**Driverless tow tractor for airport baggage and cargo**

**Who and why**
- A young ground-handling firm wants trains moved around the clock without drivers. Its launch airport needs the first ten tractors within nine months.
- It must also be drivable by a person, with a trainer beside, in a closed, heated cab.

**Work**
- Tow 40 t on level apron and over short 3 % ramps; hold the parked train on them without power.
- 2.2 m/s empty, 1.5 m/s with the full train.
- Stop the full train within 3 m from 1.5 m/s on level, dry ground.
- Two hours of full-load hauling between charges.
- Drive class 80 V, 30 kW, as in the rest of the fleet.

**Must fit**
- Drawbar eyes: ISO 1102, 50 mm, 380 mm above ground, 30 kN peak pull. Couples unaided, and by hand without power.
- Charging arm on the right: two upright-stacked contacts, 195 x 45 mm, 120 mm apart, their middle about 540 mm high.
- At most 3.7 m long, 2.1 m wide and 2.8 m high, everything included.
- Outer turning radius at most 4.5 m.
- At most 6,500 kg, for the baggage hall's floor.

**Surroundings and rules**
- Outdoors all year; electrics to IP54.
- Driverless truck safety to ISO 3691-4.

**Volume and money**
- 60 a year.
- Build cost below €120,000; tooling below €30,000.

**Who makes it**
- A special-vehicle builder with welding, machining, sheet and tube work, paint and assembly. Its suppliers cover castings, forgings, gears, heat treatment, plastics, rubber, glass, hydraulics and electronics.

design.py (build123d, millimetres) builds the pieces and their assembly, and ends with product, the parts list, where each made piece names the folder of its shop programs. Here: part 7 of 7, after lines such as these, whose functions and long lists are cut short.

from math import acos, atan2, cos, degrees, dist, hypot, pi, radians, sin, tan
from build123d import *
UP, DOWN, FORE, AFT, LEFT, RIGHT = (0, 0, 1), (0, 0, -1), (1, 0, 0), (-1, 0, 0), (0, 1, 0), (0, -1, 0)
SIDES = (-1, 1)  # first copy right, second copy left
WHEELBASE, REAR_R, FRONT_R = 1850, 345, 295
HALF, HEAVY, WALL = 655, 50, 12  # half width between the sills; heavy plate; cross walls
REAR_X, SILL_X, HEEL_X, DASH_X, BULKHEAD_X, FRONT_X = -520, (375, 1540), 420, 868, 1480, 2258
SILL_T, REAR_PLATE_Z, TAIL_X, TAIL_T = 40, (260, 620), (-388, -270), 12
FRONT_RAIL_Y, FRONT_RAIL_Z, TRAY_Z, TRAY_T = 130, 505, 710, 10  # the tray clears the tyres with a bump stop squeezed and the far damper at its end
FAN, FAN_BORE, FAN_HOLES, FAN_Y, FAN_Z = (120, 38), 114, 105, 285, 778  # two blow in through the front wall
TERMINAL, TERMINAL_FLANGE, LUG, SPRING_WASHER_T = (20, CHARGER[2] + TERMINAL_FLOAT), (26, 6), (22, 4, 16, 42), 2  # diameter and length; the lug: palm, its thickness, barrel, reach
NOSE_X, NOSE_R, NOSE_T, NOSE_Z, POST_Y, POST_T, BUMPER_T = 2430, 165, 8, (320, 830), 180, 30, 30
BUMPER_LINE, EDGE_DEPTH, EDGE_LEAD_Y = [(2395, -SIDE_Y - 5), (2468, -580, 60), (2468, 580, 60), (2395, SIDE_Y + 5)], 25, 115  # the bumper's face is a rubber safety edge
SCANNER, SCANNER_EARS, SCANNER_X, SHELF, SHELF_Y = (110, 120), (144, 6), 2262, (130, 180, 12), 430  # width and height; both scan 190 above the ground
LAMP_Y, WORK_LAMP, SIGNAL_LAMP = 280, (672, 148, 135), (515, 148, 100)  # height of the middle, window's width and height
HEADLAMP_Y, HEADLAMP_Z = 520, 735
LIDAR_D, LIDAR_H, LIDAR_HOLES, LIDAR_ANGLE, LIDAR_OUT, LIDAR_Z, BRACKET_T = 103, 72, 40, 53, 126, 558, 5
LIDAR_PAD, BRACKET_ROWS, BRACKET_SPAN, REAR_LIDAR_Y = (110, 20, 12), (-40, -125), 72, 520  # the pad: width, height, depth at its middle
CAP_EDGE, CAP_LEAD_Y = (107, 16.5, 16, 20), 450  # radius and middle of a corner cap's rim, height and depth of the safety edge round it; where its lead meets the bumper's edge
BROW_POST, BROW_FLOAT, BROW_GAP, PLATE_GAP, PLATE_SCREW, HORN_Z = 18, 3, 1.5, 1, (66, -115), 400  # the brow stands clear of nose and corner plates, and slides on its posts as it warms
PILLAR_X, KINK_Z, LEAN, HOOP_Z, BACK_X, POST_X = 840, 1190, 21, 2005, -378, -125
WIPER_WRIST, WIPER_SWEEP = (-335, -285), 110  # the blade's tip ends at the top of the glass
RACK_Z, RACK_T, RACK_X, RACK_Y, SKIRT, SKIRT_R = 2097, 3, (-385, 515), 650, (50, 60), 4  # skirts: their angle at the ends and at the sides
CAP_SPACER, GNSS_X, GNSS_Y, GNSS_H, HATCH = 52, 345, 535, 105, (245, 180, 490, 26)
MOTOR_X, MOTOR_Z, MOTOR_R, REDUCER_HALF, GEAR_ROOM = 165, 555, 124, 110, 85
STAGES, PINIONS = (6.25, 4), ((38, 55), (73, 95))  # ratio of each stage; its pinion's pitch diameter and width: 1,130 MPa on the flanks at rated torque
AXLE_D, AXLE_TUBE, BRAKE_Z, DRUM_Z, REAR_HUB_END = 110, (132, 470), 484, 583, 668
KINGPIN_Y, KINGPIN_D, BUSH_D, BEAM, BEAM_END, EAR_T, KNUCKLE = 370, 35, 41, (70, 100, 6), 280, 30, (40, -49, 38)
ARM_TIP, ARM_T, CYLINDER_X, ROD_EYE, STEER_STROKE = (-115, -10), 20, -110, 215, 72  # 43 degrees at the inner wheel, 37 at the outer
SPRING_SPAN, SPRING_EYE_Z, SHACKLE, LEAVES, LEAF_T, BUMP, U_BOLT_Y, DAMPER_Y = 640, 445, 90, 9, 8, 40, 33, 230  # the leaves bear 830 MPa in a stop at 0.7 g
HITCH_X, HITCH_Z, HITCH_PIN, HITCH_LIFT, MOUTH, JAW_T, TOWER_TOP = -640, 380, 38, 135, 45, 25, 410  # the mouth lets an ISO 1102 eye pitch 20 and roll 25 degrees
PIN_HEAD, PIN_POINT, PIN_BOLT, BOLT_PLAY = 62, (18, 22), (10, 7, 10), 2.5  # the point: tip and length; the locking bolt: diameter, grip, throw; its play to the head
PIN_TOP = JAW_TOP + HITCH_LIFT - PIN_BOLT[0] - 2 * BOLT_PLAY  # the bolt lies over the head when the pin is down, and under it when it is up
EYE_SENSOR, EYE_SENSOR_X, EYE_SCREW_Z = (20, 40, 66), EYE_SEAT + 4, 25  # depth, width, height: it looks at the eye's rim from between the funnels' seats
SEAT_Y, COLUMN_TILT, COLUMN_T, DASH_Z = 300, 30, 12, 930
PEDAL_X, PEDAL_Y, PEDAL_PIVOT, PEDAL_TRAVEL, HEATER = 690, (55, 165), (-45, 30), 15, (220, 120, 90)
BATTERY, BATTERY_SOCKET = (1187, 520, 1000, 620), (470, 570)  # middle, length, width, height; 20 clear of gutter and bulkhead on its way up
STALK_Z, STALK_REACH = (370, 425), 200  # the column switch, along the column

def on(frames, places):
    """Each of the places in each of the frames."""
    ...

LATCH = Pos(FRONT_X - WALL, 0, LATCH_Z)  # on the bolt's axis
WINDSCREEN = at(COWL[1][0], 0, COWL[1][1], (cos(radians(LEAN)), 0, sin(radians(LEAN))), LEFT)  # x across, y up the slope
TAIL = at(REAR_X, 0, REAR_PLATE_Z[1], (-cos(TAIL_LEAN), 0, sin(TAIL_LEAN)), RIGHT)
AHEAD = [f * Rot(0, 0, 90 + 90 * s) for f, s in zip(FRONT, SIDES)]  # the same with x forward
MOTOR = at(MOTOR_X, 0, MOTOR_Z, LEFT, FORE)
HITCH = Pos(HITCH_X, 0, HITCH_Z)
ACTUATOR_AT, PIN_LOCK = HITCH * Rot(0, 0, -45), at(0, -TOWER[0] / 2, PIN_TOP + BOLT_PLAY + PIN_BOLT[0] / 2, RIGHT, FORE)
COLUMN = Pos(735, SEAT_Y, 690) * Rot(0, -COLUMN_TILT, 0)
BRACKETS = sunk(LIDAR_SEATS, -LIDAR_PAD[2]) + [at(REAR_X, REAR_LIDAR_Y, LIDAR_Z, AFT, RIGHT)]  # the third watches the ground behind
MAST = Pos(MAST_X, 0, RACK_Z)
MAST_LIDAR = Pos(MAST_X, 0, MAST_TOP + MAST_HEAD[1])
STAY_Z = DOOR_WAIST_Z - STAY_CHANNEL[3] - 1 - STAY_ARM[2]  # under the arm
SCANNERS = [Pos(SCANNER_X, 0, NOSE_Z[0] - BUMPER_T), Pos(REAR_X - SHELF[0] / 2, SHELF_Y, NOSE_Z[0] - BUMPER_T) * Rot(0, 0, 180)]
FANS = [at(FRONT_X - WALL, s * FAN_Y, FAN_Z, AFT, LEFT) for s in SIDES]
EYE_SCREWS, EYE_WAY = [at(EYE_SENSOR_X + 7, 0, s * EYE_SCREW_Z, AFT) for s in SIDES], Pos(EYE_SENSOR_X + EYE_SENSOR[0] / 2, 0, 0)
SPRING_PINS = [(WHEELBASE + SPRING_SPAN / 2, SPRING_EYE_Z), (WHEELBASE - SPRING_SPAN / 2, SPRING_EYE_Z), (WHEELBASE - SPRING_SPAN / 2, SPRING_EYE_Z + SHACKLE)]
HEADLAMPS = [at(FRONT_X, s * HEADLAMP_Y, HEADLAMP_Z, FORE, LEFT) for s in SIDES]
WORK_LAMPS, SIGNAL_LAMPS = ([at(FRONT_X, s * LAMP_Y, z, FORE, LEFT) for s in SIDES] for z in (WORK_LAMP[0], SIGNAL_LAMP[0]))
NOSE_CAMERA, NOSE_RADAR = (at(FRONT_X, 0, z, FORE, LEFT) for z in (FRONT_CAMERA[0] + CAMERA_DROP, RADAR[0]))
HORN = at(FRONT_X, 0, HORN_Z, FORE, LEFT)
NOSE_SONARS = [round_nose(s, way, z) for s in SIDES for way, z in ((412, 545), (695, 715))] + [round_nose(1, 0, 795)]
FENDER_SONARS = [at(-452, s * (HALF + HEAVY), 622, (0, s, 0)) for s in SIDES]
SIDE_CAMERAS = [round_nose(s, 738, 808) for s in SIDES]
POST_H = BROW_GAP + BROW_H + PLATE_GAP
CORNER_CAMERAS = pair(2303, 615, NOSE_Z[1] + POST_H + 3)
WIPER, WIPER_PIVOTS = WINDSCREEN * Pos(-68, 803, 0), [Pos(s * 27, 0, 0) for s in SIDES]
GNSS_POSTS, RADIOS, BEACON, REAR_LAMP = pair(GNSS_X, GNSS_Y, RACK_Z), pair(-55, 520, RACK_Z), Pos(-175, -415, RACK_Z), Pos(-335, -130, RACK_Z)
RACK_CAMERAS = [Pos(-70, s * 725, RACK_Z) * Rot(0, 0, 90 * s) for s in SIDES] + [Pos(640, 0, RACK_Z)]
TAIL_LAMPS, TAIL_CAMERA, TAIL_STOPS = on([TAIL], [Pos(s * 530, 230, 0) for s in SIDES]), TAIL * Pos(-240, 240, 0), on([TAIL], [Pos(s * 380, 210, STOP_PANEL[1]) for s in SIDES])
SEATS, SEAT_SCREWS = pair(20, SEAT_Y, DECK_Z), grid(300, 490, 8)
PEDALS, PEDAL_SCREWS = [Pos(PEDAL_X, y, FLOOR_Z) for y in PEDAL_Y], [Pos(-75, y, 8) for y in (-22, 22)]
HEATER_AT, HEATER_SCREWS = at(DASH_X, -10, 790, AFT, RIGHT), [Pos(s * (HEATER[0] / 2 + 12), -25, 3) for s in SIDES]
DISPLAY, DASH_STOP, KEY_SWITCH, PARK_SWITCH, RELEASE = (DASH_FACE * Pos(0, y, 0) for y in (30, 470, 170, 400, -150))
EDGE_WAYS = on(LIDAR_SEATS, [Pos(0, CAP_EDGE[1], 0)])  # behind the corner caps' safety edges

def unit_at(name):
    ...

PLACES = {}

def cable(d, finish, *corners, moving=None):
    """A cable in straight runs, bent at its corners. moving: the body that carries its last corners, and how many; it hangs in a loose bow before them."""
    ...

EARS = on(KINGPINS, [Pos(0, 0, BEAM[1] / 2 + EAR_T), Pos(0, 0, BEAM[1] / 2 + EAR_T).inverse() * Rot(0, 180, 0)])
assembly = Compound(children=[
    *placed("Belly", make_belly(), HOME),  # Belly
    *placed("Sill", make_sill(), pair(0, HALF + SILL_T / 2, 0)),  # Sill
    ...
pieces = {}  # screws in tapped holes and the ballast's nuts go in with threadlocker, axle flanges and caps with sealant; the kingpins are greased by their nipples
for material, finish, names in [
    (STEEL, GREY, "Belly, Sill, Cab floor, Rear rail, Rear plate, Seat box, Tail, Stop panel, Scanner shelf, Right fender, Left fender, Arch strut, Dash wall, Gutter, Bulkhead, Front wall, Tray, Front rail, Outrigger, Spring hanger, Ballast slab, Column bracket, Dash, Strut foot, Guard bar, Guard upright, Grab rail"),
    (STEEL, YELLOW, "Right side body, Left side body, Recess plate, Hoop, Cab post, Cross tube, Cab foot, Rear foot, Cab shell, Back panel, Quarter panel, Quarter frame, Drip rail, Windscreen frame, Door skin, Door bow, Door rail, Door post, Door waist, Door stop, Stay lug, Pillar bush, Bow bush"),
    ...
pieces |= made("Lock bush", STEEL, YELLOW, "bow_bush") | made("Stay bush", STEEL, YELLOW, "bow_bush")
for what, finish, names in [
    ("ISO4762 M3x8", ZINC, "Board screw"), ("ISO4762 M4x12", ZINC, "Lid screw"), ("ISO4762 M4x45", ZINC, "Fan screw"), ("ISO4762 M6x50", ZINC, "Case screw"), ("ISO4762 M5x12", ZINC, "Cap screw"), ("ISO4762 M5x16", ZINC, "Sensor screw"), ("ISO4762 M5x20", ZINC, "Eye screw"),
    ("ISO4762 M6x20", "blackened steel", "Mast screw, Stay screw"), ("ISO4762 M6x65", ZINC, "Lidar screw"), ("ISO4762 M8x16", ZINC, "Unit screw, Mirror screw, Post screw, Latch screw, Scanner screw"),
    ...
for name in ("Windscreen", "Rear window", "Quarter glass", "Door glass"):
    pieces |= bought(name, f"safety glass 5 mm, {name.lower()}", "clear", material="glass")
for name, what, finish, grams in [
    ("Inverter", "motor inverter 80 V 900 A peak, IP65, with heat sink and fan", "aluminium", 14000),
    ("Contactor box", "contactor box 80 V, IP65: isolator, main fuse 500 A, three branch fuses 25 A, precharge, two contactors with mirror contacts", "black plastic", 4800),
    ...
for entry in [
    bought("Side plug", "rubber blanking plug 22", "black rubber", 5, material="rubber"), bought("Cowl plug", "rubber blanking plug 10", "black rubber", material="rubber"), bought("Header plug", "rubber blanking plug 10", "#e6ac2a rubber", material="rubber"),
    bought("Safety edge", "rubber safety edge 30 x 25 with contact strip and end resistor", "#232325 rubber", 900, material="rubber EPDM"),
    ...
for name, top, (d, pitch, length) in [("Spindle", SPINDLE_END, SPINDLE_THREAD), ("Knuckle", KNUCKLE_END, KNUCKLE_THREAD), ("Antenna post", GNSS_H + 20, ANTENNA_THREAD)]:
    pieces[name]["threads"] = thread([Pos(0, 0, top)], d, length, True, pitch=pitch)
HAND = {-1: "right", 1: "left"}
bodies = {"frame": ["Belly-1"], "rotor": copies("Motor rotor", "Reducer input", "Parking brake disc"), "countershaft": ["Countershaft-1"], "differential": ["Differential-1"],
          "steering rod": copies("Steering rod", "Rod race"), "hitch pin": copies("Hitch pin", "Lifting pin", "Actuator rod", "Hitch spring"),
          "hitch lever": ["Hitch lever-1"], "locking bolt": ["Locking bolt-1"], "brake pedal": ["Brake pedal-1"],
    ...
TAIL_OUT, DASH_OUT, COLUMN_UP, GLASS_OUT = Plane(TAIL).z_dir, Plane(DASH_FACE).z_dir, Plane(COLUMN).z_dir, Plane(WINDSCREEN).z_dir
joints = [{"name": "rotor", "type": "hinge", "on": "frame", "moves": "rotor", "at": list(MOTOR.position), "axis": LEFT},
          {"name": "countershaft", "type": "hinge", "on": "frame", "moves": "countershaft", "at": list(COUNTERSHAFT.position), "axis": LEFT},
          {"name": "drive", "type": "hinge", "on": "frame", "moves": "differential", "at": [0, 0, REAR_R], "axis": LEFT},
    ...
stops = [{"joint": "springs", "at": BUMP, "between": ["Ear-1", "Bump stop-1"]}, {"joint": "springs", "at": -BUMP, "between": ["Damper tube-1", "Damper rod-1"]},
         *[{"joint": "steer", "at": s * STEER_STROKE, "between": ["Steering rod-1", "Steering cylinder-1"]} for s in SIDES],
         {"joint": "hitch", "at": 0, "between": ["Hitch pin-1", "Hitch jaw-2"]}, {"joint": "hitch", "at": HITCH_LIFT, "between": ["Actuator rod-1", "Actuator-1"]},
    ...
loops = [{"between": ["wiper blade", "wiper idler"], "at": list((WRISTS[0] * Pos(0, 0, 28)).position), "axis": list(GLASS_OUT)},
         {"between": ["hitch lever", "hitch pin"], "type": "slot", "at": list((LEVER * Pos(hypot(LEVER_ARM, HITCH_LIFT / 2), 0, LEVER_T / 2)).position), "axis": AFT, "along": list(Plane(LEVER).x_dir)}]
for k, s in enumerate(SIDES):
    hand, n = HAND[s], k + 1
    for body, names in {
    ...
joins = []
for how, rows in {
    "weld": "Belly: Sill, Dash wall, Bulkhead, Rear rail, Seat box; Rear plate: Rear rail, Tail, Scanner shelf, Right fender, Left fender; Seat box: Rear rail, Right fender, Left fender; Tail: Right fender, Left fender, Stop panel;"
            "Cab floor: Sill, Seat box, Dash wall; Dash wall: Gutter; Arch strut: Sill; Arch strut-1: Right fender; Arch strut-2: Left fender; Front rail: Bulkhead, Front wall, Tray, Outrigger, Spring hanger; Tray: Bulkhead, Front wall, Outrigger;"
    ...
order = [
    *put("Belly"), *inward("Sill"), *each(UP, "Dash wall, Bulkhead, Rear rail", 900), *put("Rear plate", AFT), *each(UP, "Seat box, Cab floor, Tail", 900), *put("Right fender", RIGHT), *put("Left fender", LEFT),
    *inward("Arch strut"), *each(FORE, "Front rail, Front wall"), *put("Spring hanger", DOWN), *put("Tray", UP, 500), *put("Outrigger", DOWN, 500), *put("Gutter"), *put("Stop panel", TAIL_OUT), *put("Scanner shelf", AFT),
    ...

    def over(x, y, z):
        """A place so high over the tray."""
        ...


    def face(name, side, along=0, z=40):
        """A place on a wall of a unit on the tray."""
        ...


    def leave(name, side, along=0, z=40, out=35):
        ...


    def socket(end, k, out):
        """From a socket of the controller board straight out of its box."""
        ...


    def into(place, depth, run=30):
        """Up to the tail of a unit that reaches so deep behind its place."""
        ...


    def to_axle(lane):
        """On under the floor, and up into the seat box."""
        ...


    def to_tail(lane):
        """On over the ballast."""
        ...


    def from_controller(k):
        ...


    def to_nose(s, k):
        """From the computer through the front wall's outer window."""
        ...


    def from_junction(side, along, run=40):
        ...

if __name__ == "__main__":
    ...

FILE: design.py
    # Rails. 80 V from the battery through the isolator: by the 500 A fuse and two contactors to the inverter (150 mm2, 410 A rated, 900 A peak); by a 25 A fuse each (4 mm2) to the pump unit (20 A)
    #   and the heater (15 A), behind the contactors, and to the converter (20 A), ahead of them, so that it keeps the buffer battery full while they are open.
    #   The inverter drives the motor by three 150 mm2 cables and reads its encoder and thermistor by a fourth. The charging bars reach the battery's charging contactor.
    # 24 V from the converter, 62 A, held up by the buffer battery. The key, on a lead of its own, works that battery's main relay, and so switches off all its fused outlets:
    #   controller (20 A), computer (15 A for 10 A), brake unit (15 A), safety relay with the scanners (10 A), the bay's two fans (3 A) and, through the servo contactor, column servo (25 A for 21 A).
    # Controller, eight sockets of eight sizes; each supply that leaves it has its own fuse. Rear: parking brake (2.5 A); hitch (actuator 2.3 A from a DRV8871 bridge,
    #   locking bolt 1 A with its switch, eye sensor); tail, stop and direction lamps; cab (CAN to servo, column switch, display and wiper; both accelerator tracks, brake switch, seat switch).
    #   Front: headlamps, work lamps, direction lamps and horn; supply; computer's CAN and angle sensor; drive CAN (brake unit, pump unit, inverter, battery, safety relay), the relay's two channels and a heartbeat to it.
    # The three stop buttons in series, the radio stop, the three safety edges in one loop, the scanner that faces the way of travel and a missing heartbeat each open both channels of the safety relay, without the computer (ISO 3691-4).
    #   It watches the contactors' mirror contacts, and reports the parking switch by CAN. Each channel feeds one main contactor's coil, and either sets the parking brake.
    #   Channel A also feeds the hitch actuator and the servo contactor, channel B the locking bolt, which springs shut without it.
    # The computer powers and reads the inertial unit, radar, cameras, sonars, corner and rear lidars, and by the roof loom the hub for mast lidar, antennas, radios, rack cameras, beacon and alarm.
    # Oil: pump to steering valve to cylinder, 100 bar. The brake pedal pushes two circuits through the brake unit, with or without power: one to the calipers, one to the drums.
    #   A Bowden cable runs from the dash to the hood latch.
    # The battery's two poles are drawn singly; every other cable carries its return in the same sheath, and both rails float from the frame.
    # Looms are tied to the frame every 300 mm and wear split conduit where they pass the walls' windows; ties and conduit aren't drawn
    ORANGE, RED, LOOM, HOSE = "orange rubber", "red rubber", "black rubber", "dark grey rubber"
    SOCKET_X, SOCKET_Y, TERMINALS = BATTERY[0] + 70, BATTERY[2] / 2 + 18, MOTOR * Rot(0, 0, 52) * Pos(MOTOR_R + 41, 0, 250)
    LUGS = on(PLACES["Cable lug"], [Pos(LUG[3], 0, LUG[2] / 2 + 1)])
    BOWDEN = cable(5, LOOM, LATCH * Pos(0, -48, 0), LATCH * Pos(0, -130, 0), over(1950, -480, 205), over(1750, -545, 205), over(1520, -575, 155), over(1010, -575, 155), (960, -562, 650), (790, -562, 650), (790, -300, 800), *into(RELEASE, 17, 60))
    BOWDEN["through"] = [["latch bolt", list((LATCH * Pos(0, -30, 0)).position), RIGHT], *BOWDEN["through"], ["release knob", list((RELEASE * Pos(0, 0, 3)).position), list(DASH_OUT)]]
    cables = [
        BOWDEN,
        cable(12, ORANGE, LUGS[1], LUGS[1] * Pos(40, 0, 0), over(1243, -650, 80), over(1243, -SOCKET_Y - 17, 80)),
        cable(12, ORANGE, LUGS[0], LUGS[0] * Pos(50, 0, 0), (1140, -642, 560), over(1140, -642, 80), over(1140, -SOCKET_Y - 17, 80)),
        cable(22, ORANGE, over(SOCKET_X, SOCKET_Y, 135), over(1520, SOCKET_Y, 135), over(1590, 420, 240), over(1590, 140, 240), over(1590, 140, 120)),
        cable(22, ORANGE, over(SOCKET_X, SOCKET_Y, 95), over(1350, SOCKET_Y, 95), over(1450, 565, 130), over(1590, 565, 140), over(1675, 440, 240), over(1675, 90, 240), over(1675, 90, 120)),
        *[cable(22, ORANGE, over(x, face("Contactor box", LEFT).Y, 60), over(x, face("Inverter", RIGHT).Y, 60)) for x in (1600, 1680)],
        *[cable(22, ORANGE, over(1590 + 35 * k, face("Inverter", LEFT).Y, 40 + 25 * k), over(1590 + 35 * k, 622, 40 + 25 * k), over(1420 - 26 * k, 622, 40 + 25 * k), (1420 - 26 * k, 622 - 25 * k, 317), (790 + 10 * k, 622 - 25 * k, 317),
                (540 + 10 * k, 285 - 35 * k, 317), TERMINALS * Pos(137, 0, 35 - 35 * k), TERMINALS * Pos(0, 0, 35 - 35 * k)) for k in range(3)],
        cable(7, LOOM, *leave("Inverter", AFT, 95, 40, 30), over(1515, 555, 40), over(1340, 555, 40), (1340, 555, 316), (825, 555, 316), (570, 172, 316), (310, 172, 316), (300, 150, 410), TERMINALS * Pos(-15, 0, -110), TERMINALS * Pos(-15, 0, -65)),
        cable(9, ORANGE, *leave("Contactor box", FORE, 55, 85), over(1870, 415, 35), face("Converter", AFT, 0, 35)),
        cable(10, ORANGE, *leave("Contactor box", FORE, -55, 95, 30), over(1770, -290, 95), over(1610, -290, 80), over(1610, -370, 80)),
        cable(10, ORANGE, *leave("Contactor box", AFT, -55, 95, 40), over(1500, -558, 150), over(1420, -558, 150), over(1350, -558, 180), over(990, -558, 180), (950, -558, 630), (825, -558, 630), (825, -300, 820), HEATER_AT * Pos(HEATER[0] / 2, 30, 43)),
        cable(12, RED, over(2040, face("Converter", RIGHT).Y, 30), over(2040, face("Buffer battery", LEFT).Y, 30)),
        cable(6, RED, *socket(1, 1, 55), over(2215, -434.5, 155), over(2215, -330, 155), over(2120, -290, 155), over(2120, 110, 155)),
        cable(8, RED, over(2010, face("Buffer battery", RIGHT).Y, 40), over(2010, face("Computer", LEFT).Y, 40)),
        cable(8, RED, *leave("Buffer battery", AFT, -50, 130, 50), over(1860, -100, 130), face("Brake unit", FORE, 30, 130)),
        cable(10, RED, *leave("Buffer battery", AFT, 40, 150, 70), over(1875, 410, 150), over(1875, 410, 60), face("Servo contactor", RIGHT, 13, 60)),
        cable(10, RED, unit_at("Servo contactor") * Pos(0, 0, 75), unit_at("Servo contactor") * Pos(0, 0, 150), over(1760, 596, 152), over(1300, 596, 152), (1290, 590, 640), (800, 590, 640), COLUMN * Pos(0, 150, 75), COLUMN * Pos(0, 46, 75)),
        cable(5, RED, *leave("Buffer battery", FORE, -20, 110, 57), FANS[1] * Pos(-FAN[0] / 2, -42, FAN[1] / 2)),
        cable(5, RED, *[fan * Pos(-s * FAN[0] / 2, -52, FAN[1] / 2) for fan, s in zip(FANS, SIDES)]),
        cable(5, LOOM, over(1838, face("Safety relay", LEFT).Y, 68), over(1838, face("Servo contactor", RIGHT).Y, 68)),
        cable(6, RED, face("Buffer battery", AFT, -60, 60), face("Safety relay", FORE, 30, 60)),
        cable(5, LOOM, *leave("Buffer battery", AFT, 65, 160, 30), over(1940, 560, 160), over(1800, 612, 155), over(1280, 612, 155), (1270, 576, 651), (815, 576, 651), (815, 400, 860), (800, 240, 860), *into(KEY_SWITCH, 40)),
        cable(6, LOOM, *socket(1, 3, 35), over(2195, -300, 45), over(2090, -300, 40), face("Computer", RIGHT, 20)),
        cable(6, LOOM, *socket(1, 4, 25), over(2185, -395.5, 115), over(1900, -250, 115), over(1830, -170, 115), face("Brake unit", FORE, -40, 115)),
        cable(6, LOOM, *leave("Brake unit", LEFT, -85, 135, 50), over(1512, 10, 135), over(1512, 300, 60), face("Inverter", AFT, -100, 60)),
        cable(6, LOOM, *leave("Brake unit", RIGHT, 0, 95, 50), over(1650, -330, 95), over(1595, -330, 92), over(1595, -370, 92)),
        cable(6, LOOM, *leave("Inverter", AFT, 60, 70, 30), over(1515, SOCKET_Y, 65), over(SOCKET_X, SOCKET_Y, 65)),
        cable(6, LOOM, *socket(1, 5, 22), over(2182, -382.5, 75), over(2060, -310, 130), over(1925, -20, 130), over(1925, 70, 60), face("Safety relay", FORE, -30, 60)),
        cable(6, LOOM, over(face("Safety relay", AFT).X, 100, 50), over(face("Contactor box", FORE).X, 100, 50)),
        cable(5, LOOM, *leave("Stop receiver", FORE, 0, 25, 35), over(1805, -120, 45), over(1825, -10, 55), face("Safety relay", RIGHT, -25, 55)),
        cable(6, LOOM, SCANNERS[0] * Pos(12, SCANNER[0] / 2, -40), SCANNERS[0] * Pos(12, EDGE_LEAD_Y, -40), (2274, EDGE_LEAD_Y, 730), (2290, 6, 772), (2215, 6, 772), over(2190, 58, 52), face("Safety relay", FORE, -42, 52)),
        cable(5, LOOM, (BUMPER_LINE[1][0] - EDGE_DEPTH, EDGE_LEAD_Y, NOSE_Z[0] - BUMPER_T / 2), (2400, EDGE_LEAD_Y, NOSE_Z[0] - BUMPER_T / 2), (2400, EDGE_LEAD_Y, 360), (2284, EDGE_LEAD_Y, 480), (2284, EDGE_LEAD_Y, 730),
              (2300, -4, 772), (2205, -4, 772), over(2190, 55, 25), face("Safety relay", FORE, -45, 25)),
        cable(5, LOOM, over(face("Inertial unit", FORE).X, -60, 25), over(face("Computer", AFT).X, -60, 25)),
        cable(6, LOOM, *socket(1, 2, 45), over(2205, -421.5, 185), over(2100, -300, 185), over(1928, 286, 190), (1928, 286, 600), (1928, 286, 445), (WHEELBASE, KINGPIN_Y, 445), EARS[2] * Pos(0, 0, 22), moving=("front axle", 2)),
        cable(6, LOOM, *socket(1, 0, 62), (2215, -410, 785), (2290, -410, 785), (2290, -HEADLAMP_Y, 785), HEADLAMPS[0] * Pos(0, 18, 32)),
        *[cable(6, LOOM, *into(lamp, WALL + 14, 25)[::-1], (FRONT_X - WALL - 39, s * LAMP_Y, HORN_Z), *into(HORN, WALL + 14, 25)) for lamp, s in zip(SIGNAL_LAMPS, SIDES)],
        cable(6, LOOM, *from_controller(0), *to_axle(5)[:-1], (280, -315, 513), (207, -260, 513), (207, -REDUCER_HALF - 60, 513)),
        cable(6, LOOM, *from_controller(1), *to_tail(4), (-380, 65, 716), TAIL * Pos(-65, 115, -35), TAIL * Pos(-65, 115, 60), ACTUATOR_AT * Pos(51, 111, TOWER_TOP + 115), ACTUATOR_AT * Pos(18.4, 78.4, TOWER_TOP + 115)),
        cable(5, LOOM, ACTUATOR_AT * Pos(26, 60, TOWER_TOP + 105), ACTUATOR_AT * Pos(60, 60, TOWER_TOP + 105), HITCH * PIN_LOCK * Pos(70, 0, 55), HITCH * PIN_LOCK * Pos(22, 0, 55)),
        cable(6, LOOM, *from_controller(2), *to_tail(3), (-380, 55, 716), TAIL * Pos(-55, 115, -35), TAIL * Pos(-55, 115, 30), (-545, 130, 600), (-545, 130, 255), HITCH * EYE_WAY * Pos(0, 0, 255 - HITCH_Z), HITCH * EYE_WAY * Pos(0, 0, -EYE_SENSOR[2] / 2)),
        cable(6, LOOM, *from_controller(3), *to_tail(2), (-220, -14, 716), (-300, -14, 716), (-300, -14, 800), *into(TAIL_LAMPS[1], TAIL_T + 20, 40)),
        cable(5, LOOM, TAIL_LAMPS[1] * Pos(-5, 0, -28), TAIL_LAMPS[1] * Pos(-60, 0, -28), TAIL * Pos(430, 178, -25), TAIL * Pos(-380, 178, -25), TAIL * Pos(-450, 200, -70), *into(TAIL_LAMPS[0], TAIL_T + 20, 50)),
        cable(6, LOOM, *from_controller(4), over(1530, -577, 85), over(1380, -577, 85), (1360, -590, 640), (815, -590, 640), (800, 100, 700), COLUMN * Pos(0, -240, 46), COLUMN * Pos(0, -190, 46)),
        cable(6, LOOM, *from_controller(5), over(1530, -565, 85), over(1390, -565, 85), (1370, -588, 605), (830, -588, 605), (800, -500, 420), (665, -400, 420), PEDALS[0] * Pos(-25, -28, 25)),
        cable(5, LOOM, PEDALS[0] * Pos(0, 28, 22), PEDALS[1] * Pos(0, -16, 22)),
        cable(5, LOOM, COLUMN * Pos(20, -160, 68), COLUMN * Pos(60, -160, 112), *into(DISPLAY, 17, 20)),
        cable(5, LOOM, COLUMN * Pos(0, 34, 95), COLUMN * Pos(0, 34, STALK_Z[0])),
        cable(5, LOOM, PARK_SWITCH * Pos(0, 11, -32), DASH_STOP * Pos(0, -11, -32)),
        cable(5, LOOM, COLUMN * Pos(0, 46, 30), COLUMN * Pos(0, 110, 30), (830, 548, 800), (830, 548, STAY_Z + 30), (830, 603, KINK_Z - 20), WINDSCREEN * Pos(603, 790, -36), WIPER * Pos(130, -13, -36)),
        cable(5, LOOM, PEDALS[1] * Pos(10, 16, 22), PEDALS[1] * Pos(10, 65, 22), (440, 230, 420), (300, 230, 790), SEATS[1] * Pos(175, -70, 25)),
        cable(6, LOOM, *leave("Safety relay", RIGHT, 15, 70, 50), over(1865, -300, 185), over(1865, -595, 185), over(1650, -601, 185), over(1560, -601, 85), over(1370, -601, 85), (1350, -578, 648), (835, -578, 648), (835, -520, 875), (835, 400, 875), *into(DASH_STOP, 40, 25)),
        cable(6, LOOM, *leave("Safety relay", RIGHT, 0, 70, 60), over(1850, -300, 185), over(1850, -580, 185), over(1660, -589, 185), over(1590, -589, 65), *to_tail(8), (-220, 0, 732), (-300, 0, 732), (-300, 0, 810), *into(TAIL_STOPS[1], 40)),
        cable(6, LOOM, TAIL_STOPS[1] * Pos(-11, 0, -32), TAIL_STOPS[1] * Pos(-80, 20, -55), TAIL_STOPS[0] * Pos(80, 20, -55), TAIL_STOPS[0] * Pos(11, 0, -32)),
        cable(6, LOOM, *leave("Safety relay", RIGHT, -15, 70, 70), over(1835, -300, 185), over(1835, -565, 185), over(1660, -565, 185), over(1590, -565, 100), over(1570, -577, 65), *to_tail(7), (-300, -85, 732), (-385, 60, 716), TAIL * Pos(-60, 109, -35), TAIL * Pos(-60, 109, 42),
              (-535, 240, 600), SCANNERS[1] * Pos(-15, 190, -40), SCANNERS[1] * Pos(-15, SCANNER[0] / 2, -40)),
        cable(6, LOOM, *leave("Computer", AFT, -70, 55, 40), over(1895, -601, 80), *to_tail(9)[1:], (-220, 14, 732), (-300, 14, 732), (-300, 14, 820), *into(TAIL_CAMERA, TAIL_T + 20)),
        cable(6, LOOM, *leave("Computer", AFT, -80, 70, 62), over(1888, -613, 85), over(1620, -613, 65), *to_tail(10)[1:], (-300, -100, 732), (-390, 60, 732), TAIL * Pos(-60, 120, -35), TAIL * Pos(-60, 120, 25), (-545, 400, 640),
              (-560, 425, 490), (REAR_X - LIDAR_OUT, 425, 490), (REAR_X - LIDAR_OUT, REAR_LIDAR_Y - LIDAR_D / 2, 490)),
        cable(12, LOOM, *leave("Computer", AFT, -90, 55, 50), over(1900, -330, 120), over(1880, -625, 120), over(1640, -625, 65), *to_tail(11)[1:], (-170, -60, 720), (-294, 0, 716), (-294, 0, 830), (-230, -600, 830), (-245, -600, 940),
              (-310, -600, 1040), (-300, -585, 1900), (-300, -585, 2072), (-200, -330, 2072), *from_junction(AFT, -55, 60)[::-1]),
        cable(6, LOOM, *from_junction(AFT, 0)[:1], MAST * Pos(0, 0, -RACK_T - 22), MAST_LIDAR),
        cable(5, LOOM, *from_junction(FORE, 0)[:1], RACK_CAMERAS[2] * Pos(-26, 0, -25)),
        cable(5, LOOM, *from_junction(AFT, -30), *into(REAR_LAMP, RACK_T + 14, 35)),
        cable(5, LOOM, *from_junction(RIGHT, -80), *into(BEACON, RACK_T + 14, 35)),
        cable(5, LOOM, *leave("Computer", FORE, 50, 70, 35), (2225, -14, 785), (2290, -14, 785), NOSE_CAMERA * Pos(-8, 16, 32)),
        cable(5, LOOM, *leave("Computer", FORE, 65, 70, 25), (2215, 0, 795), NOSE_SONARS[4] * Pos(0, 0, -36)),
        cable(5, LOOM, *leave("Computer", FORE, 80, 70, 15), (2205, 12, 785), (2300, 12, 785), NOSE_RADAR * Pos(60, 150, 42), NOSE_RADAR * Pos(60, 0, 42), NOSE_RADAR * Pos(18, 0, 42)),
        cable(5, HOSE, *leave("Brake unit", RIGHT, -70, 60, 60), over(1515, -300, 60), over(1515, -565, 65), *to_axle(6)[1:-1], (300, -235, 420), (5, -260, 465), (5, -380, 465), (5, -BRAKE_Z, 465)),
        cable(5, HOSE, (-5, -BRAKE_Z, 465), (-5, -380, 465), (-125, -150, 520), (-125, 150, 520), (-5, 380, 465), (-5, BRAKE_Z, 465)),
        *[cable(12, HOSE, over(1685 + 30 * k, -530, 110 + 25 * k), over(1685 + 30 * k, -620, 110 + 25 * k), over(1100 - 25 * k, -620, 110 + 25 * k), (1020 - 25 * k, -620, 690 + 20 * k), (DASH_X + 26, -620, 690 + 20 * k),
                (DASH_X + 26, SEAT_Y - 100 + 25 * k, 690 + 20 * k), COLUMN * Pos(130, 30 * k - 30, -90), COLUMN * Pos(52, 30 * k - 30, -90)) for k in (0, 1)],
        *[cable(5, HOSE, PEDALS[1] * Pos(140 - 30 * k, -17, 25), (830 - 30 * k, -430, 435), (830 - 30 * k, -556 - 12 * k, 596), (1350 - 12 * k, -556 - 12 * k, 596), over(1350 - 12 * k, -556, 97 + 12 * k), over(1525, -556, 97 + 12 * k),
                over(1525, -330, 120), over(1570 + 15 * k, -290, 120), *leave("Brake unit", RIGHT, -80 + 15 * k, 120, 40)[::-1]) for k in (0, 1)],
    ]
    for k, s in enumerate(SIDES):
        seat, sonar, knuckle = BRACKETS[k], NOSE_SONARS[2 * k:2 * k + 2], AHEAD[k]
        cables += [
            cable(10, HOSE, COLUMN * Pos(25 * s, 52, -60), COLUMN * Pos(25 * s, 140, -60), (790, 555, 612 + 12 * s), (1200, 555, 612 + 12 * s), over(1330, 596, 115 + 8 * s), over(1640, 596, 115 + 8 * s), over(1785, 480, 210 + 8 * s),
                  over(1785, 12 * s, 210 + 8 * s), (1785, 12 * s, 590), (1640, 70 * s, 500), (WHEELBASE + CYLINDER_X, 95 * s, 440), PLACES["Steering cylinder"][0] * Pos(0, 95 * s, 50), moving=("front axle", 2)),
            cable(7, HOSE, *leave("Brake unit", FORE, 10 * s, 70, 50), over(1912, -130 + 60 * s, 100), over(1912, 286 * s, 100), (1912, 286 * s, 600), (1990, 270 * s, 450), (1935, 345 * s, 420), knuckle * Rot(0, 0, -60 * s) * Pos(100, -46 * s, 50), knuckle * Rot(0, 0, -60 * s) * Pos(100, 0, 50),
                  moving=(f"{HAND[s]} knuckle", 3)),
            cable(6, LOOM, HEADLAMPS[k] * Pos(-18 * s, 0, 32), HEADLAMPS[k] * Pos(-70 * s, 0, 32), WORK_LAMPS[k] * Pos(70 * s, 0, 32), WORK_LAMPS[k] * Pos(18 * s, 0, 32)),
            cable(5, LOOM, WORK_LAMPS[k] * Pos(0, -18, 32), SIGNAL_LAMPS[k] * Pos(0, 18, 32)),
            cable(5, LOOM, *to_nose(s, 3), *into(CORNER_CAMERAS[k], 3 + POST_H + NOSE_T + 14)),
            cable(5, LOOM, *to_nose(s, 2), (2275, 570 * s, 795), *into(SIDE_CAMERAS[k], NOSE_T + 14)),
            cable(6, LOOM, *to_nose(s, 1), (2300, 440 * s, 640), *[seat * Pos(0, y, z) for y, z in ((-80, -70), (-80, 26), (-66, 56), (-66, LIDAR_OUT - LIDAR_D / 2))]),
            cable(5, LOOM, *[EDGE_WAYS[k] * Pos(0, 0, z) for z in (LIDAR_PAD[2] + LIDAR_OUT - CAP_EDGE[0] - CAP_EDGE[3], -40)],
                  *[(x, s * CAP_LEAD_Y, z) for x, z in ((2400, 360), (2400, NOSE_Z[0] - BUMPER_T / 2), (BUMPER_LINE[1][0] - EDGE_DEPTH, NOSE_Z[0] - BUMPER_T / 2))]),
            cable(5, LOOM, *to_nose(s, 0), (2320, 400 * s, 700), *into(sonar[0], 36)),
            cable(5, LOOM, sonar[0] * Pos(0, 12, -25), sonar[0] * Pos(0, 70, -25), (2290, 560 * s, 640), *into(sonar[1], 36, 25)),
            cable(5, LOOM, TAIL_CAMERA * Pos(-5 * s, 0, -28), TAIL_CAMERA * Pos(-50 * s, 0, -28), (-380, 300 * s, 785), (-400, 560 * s, 785), (-400, 560 * s, 660), *into(FENDER_SONARS[k], 36, 60)),
            cable(5, LOOM, *from_junction((0, s, 0), 70), GNSS_POSTS[k] * Pos(0, -45 * s, -45), GNSS_POSTS[k] * Pos(0, -45 * s, 20), GNSS_POSTS[k] * Pos(0, -24 * s, 45), GNSS_POSTS[k] * Pos(0, -24 * s, GNSS_H + 2)),
            cable(5, LOOM, *from_junction((0, s, 0), -20), *into(RADIOS[k], RACK_T + 14, 35)),
            cable(5, LOOM, *from_junction((0, s, 0), -50), RACK_CAMERAS[k] * Pos(-300, 0, -25), RACK_CAMERAS[k] * Pos(-26, 0, -25)),
        ]

    product = {
        "name": "Autonomous tow tractor, 40 t", "yearly": 60, "pieces": pieces, "bodies": bodies, "joins": joins, "joints": joints, "stops": stops, "loops": loops, "order": order, "cables": cables,
        "couples": [{"follows": "countershaft", "drive": "drive", "ratio": -STAGES[1], "between": ["Countershaft-1", "Differential-1"], "unit": True},
                    {"follows": "rotor", "drive": "countershaft", "ratio": -STAGES[0], "between": ["Reducer input-1", "Countershaft-1"], "unit": True},
                    {"follows": "hood latch", "drive": "hood release", "ratio": 1, "between": ["Latch bolt-1", "Release knob-1"], "cable": True},
                    # in a bend the differential lets the two wheels turn at different speeds
                    *[{"follows": f"{HAND[s]} rear wheel", "drive": "drive", "ratio": 1, "between": [f"Reducer output-{k + 1}", "Differential-1"], "unit": True} for k, s in enumerate(SIDES)]],
        "springs": [{"copy": "Hitch spring-1", "from": ["hitch pin", [HITCH_X, 0, HITCH_Z + PIN_TOP]], "to": ["frame", [HITCH_X, 0, HITCH_Z + TOWER_TOP]]},
                    *[{"copy": f"Leaf pack-{k + 1}", "from": ["frame", [SPRING_PINS[0][0], s * FRONT_RAIL_Y, SPRING_EYE_Z]], "to": ["front axle", [WHEELBASE, s * FRONT_RAIL_Y, FRONT_R + BEAM[1] / 2]]} for k, s in enumerate(SIDES)]],
        "followers": [{"joint": f"{HAND[s]} bolt", "between": [f"Lock bolt-{k + 1}", f"Inside lever-{k + 1}"], "toward": -1} for k, s in enumerate(SIDES)],
        "rolls": {"along": FORE, "wheels": [[f"{HAND[s]} {end} wheel", f"{end.title()} tyre-{k + 1}"] for end in ("rear", "front") for k, s in enumerate(SIDES)], "driven_by": "right rear wheel"},
        "drives": [{"joint": "drive", "by": ["Motor stator-1", "Motor rotor-1"], "rated": 4600, "peak": 11800, "speed": 365, "brake": True},
                   {"joint": "steer", "by": ["Steering cylinder-1", "Steering rod-1"], "rated": 15000, "peak": 21000, "speed": 37},
                   {"joint": "steering wheel", "by": ["Column servo-1", "Servo output-1"], "rated": 20, "peak": 30, "speed": 360},
                   {"joint": "hitch", "by": ["Actuator-1", "Actuator rod-1"], "rated": 1000, "peak": 1400, "speed": 35},
                   {"joint": "pin lock", "by": ["Lock solenoid-1", "Locking bolt-1"], "rated": 25, "peak": 40, "speed": 100},
                   {"joint": "wiper", "by": ["Wiper motor-1", "Wiper spindle-2"], "rated": 6, "peak": 20, "speed": 200}],
        "tools": [{"on": "Hitch jaw-1", "at": list(HITCH.position), "payload_kg": 100}],  # the drawbar's weight; the 40 t roll on their own wheels
        "carries": [{"on": ["Hitch pin-1"], "newtons": 30000, "way": AFT}, {"on": ["Seat-2"], "newtons": 1000}],
        "show": [
                 {"move": {"pin lock": PIN_BOLT[2]}, "seconds": 0.2}, {"move": {"hitch": HITCH_LIFT}, "seconds": 0.7}, {"move": {"drive": -80}, "seconds": 1.2}, {"move": {"hitch": 0}, "seconds": 0.7}, {"move": {"pin lock": 0}, "seconds": 0.2},
                 {"move": {"drive": 50, "steer": 60, "steering wheel": 580, "wiper": WIPER_SWEEP}, "seconds": 1.5}, {"move": {"drive": 180, "steer": -60, "steering wheel": -580, "wiper": 0}, "seconds": 2},
                 {"move": {"drive": 250, "steer": 0, "steering wheel": 0}, "seconds": 1.2}],
        "spec": {"grams": 5600000, "volts": 80, "watts": 30000, "ip": 54, "hot": {"Heater-1": 60}},
    }
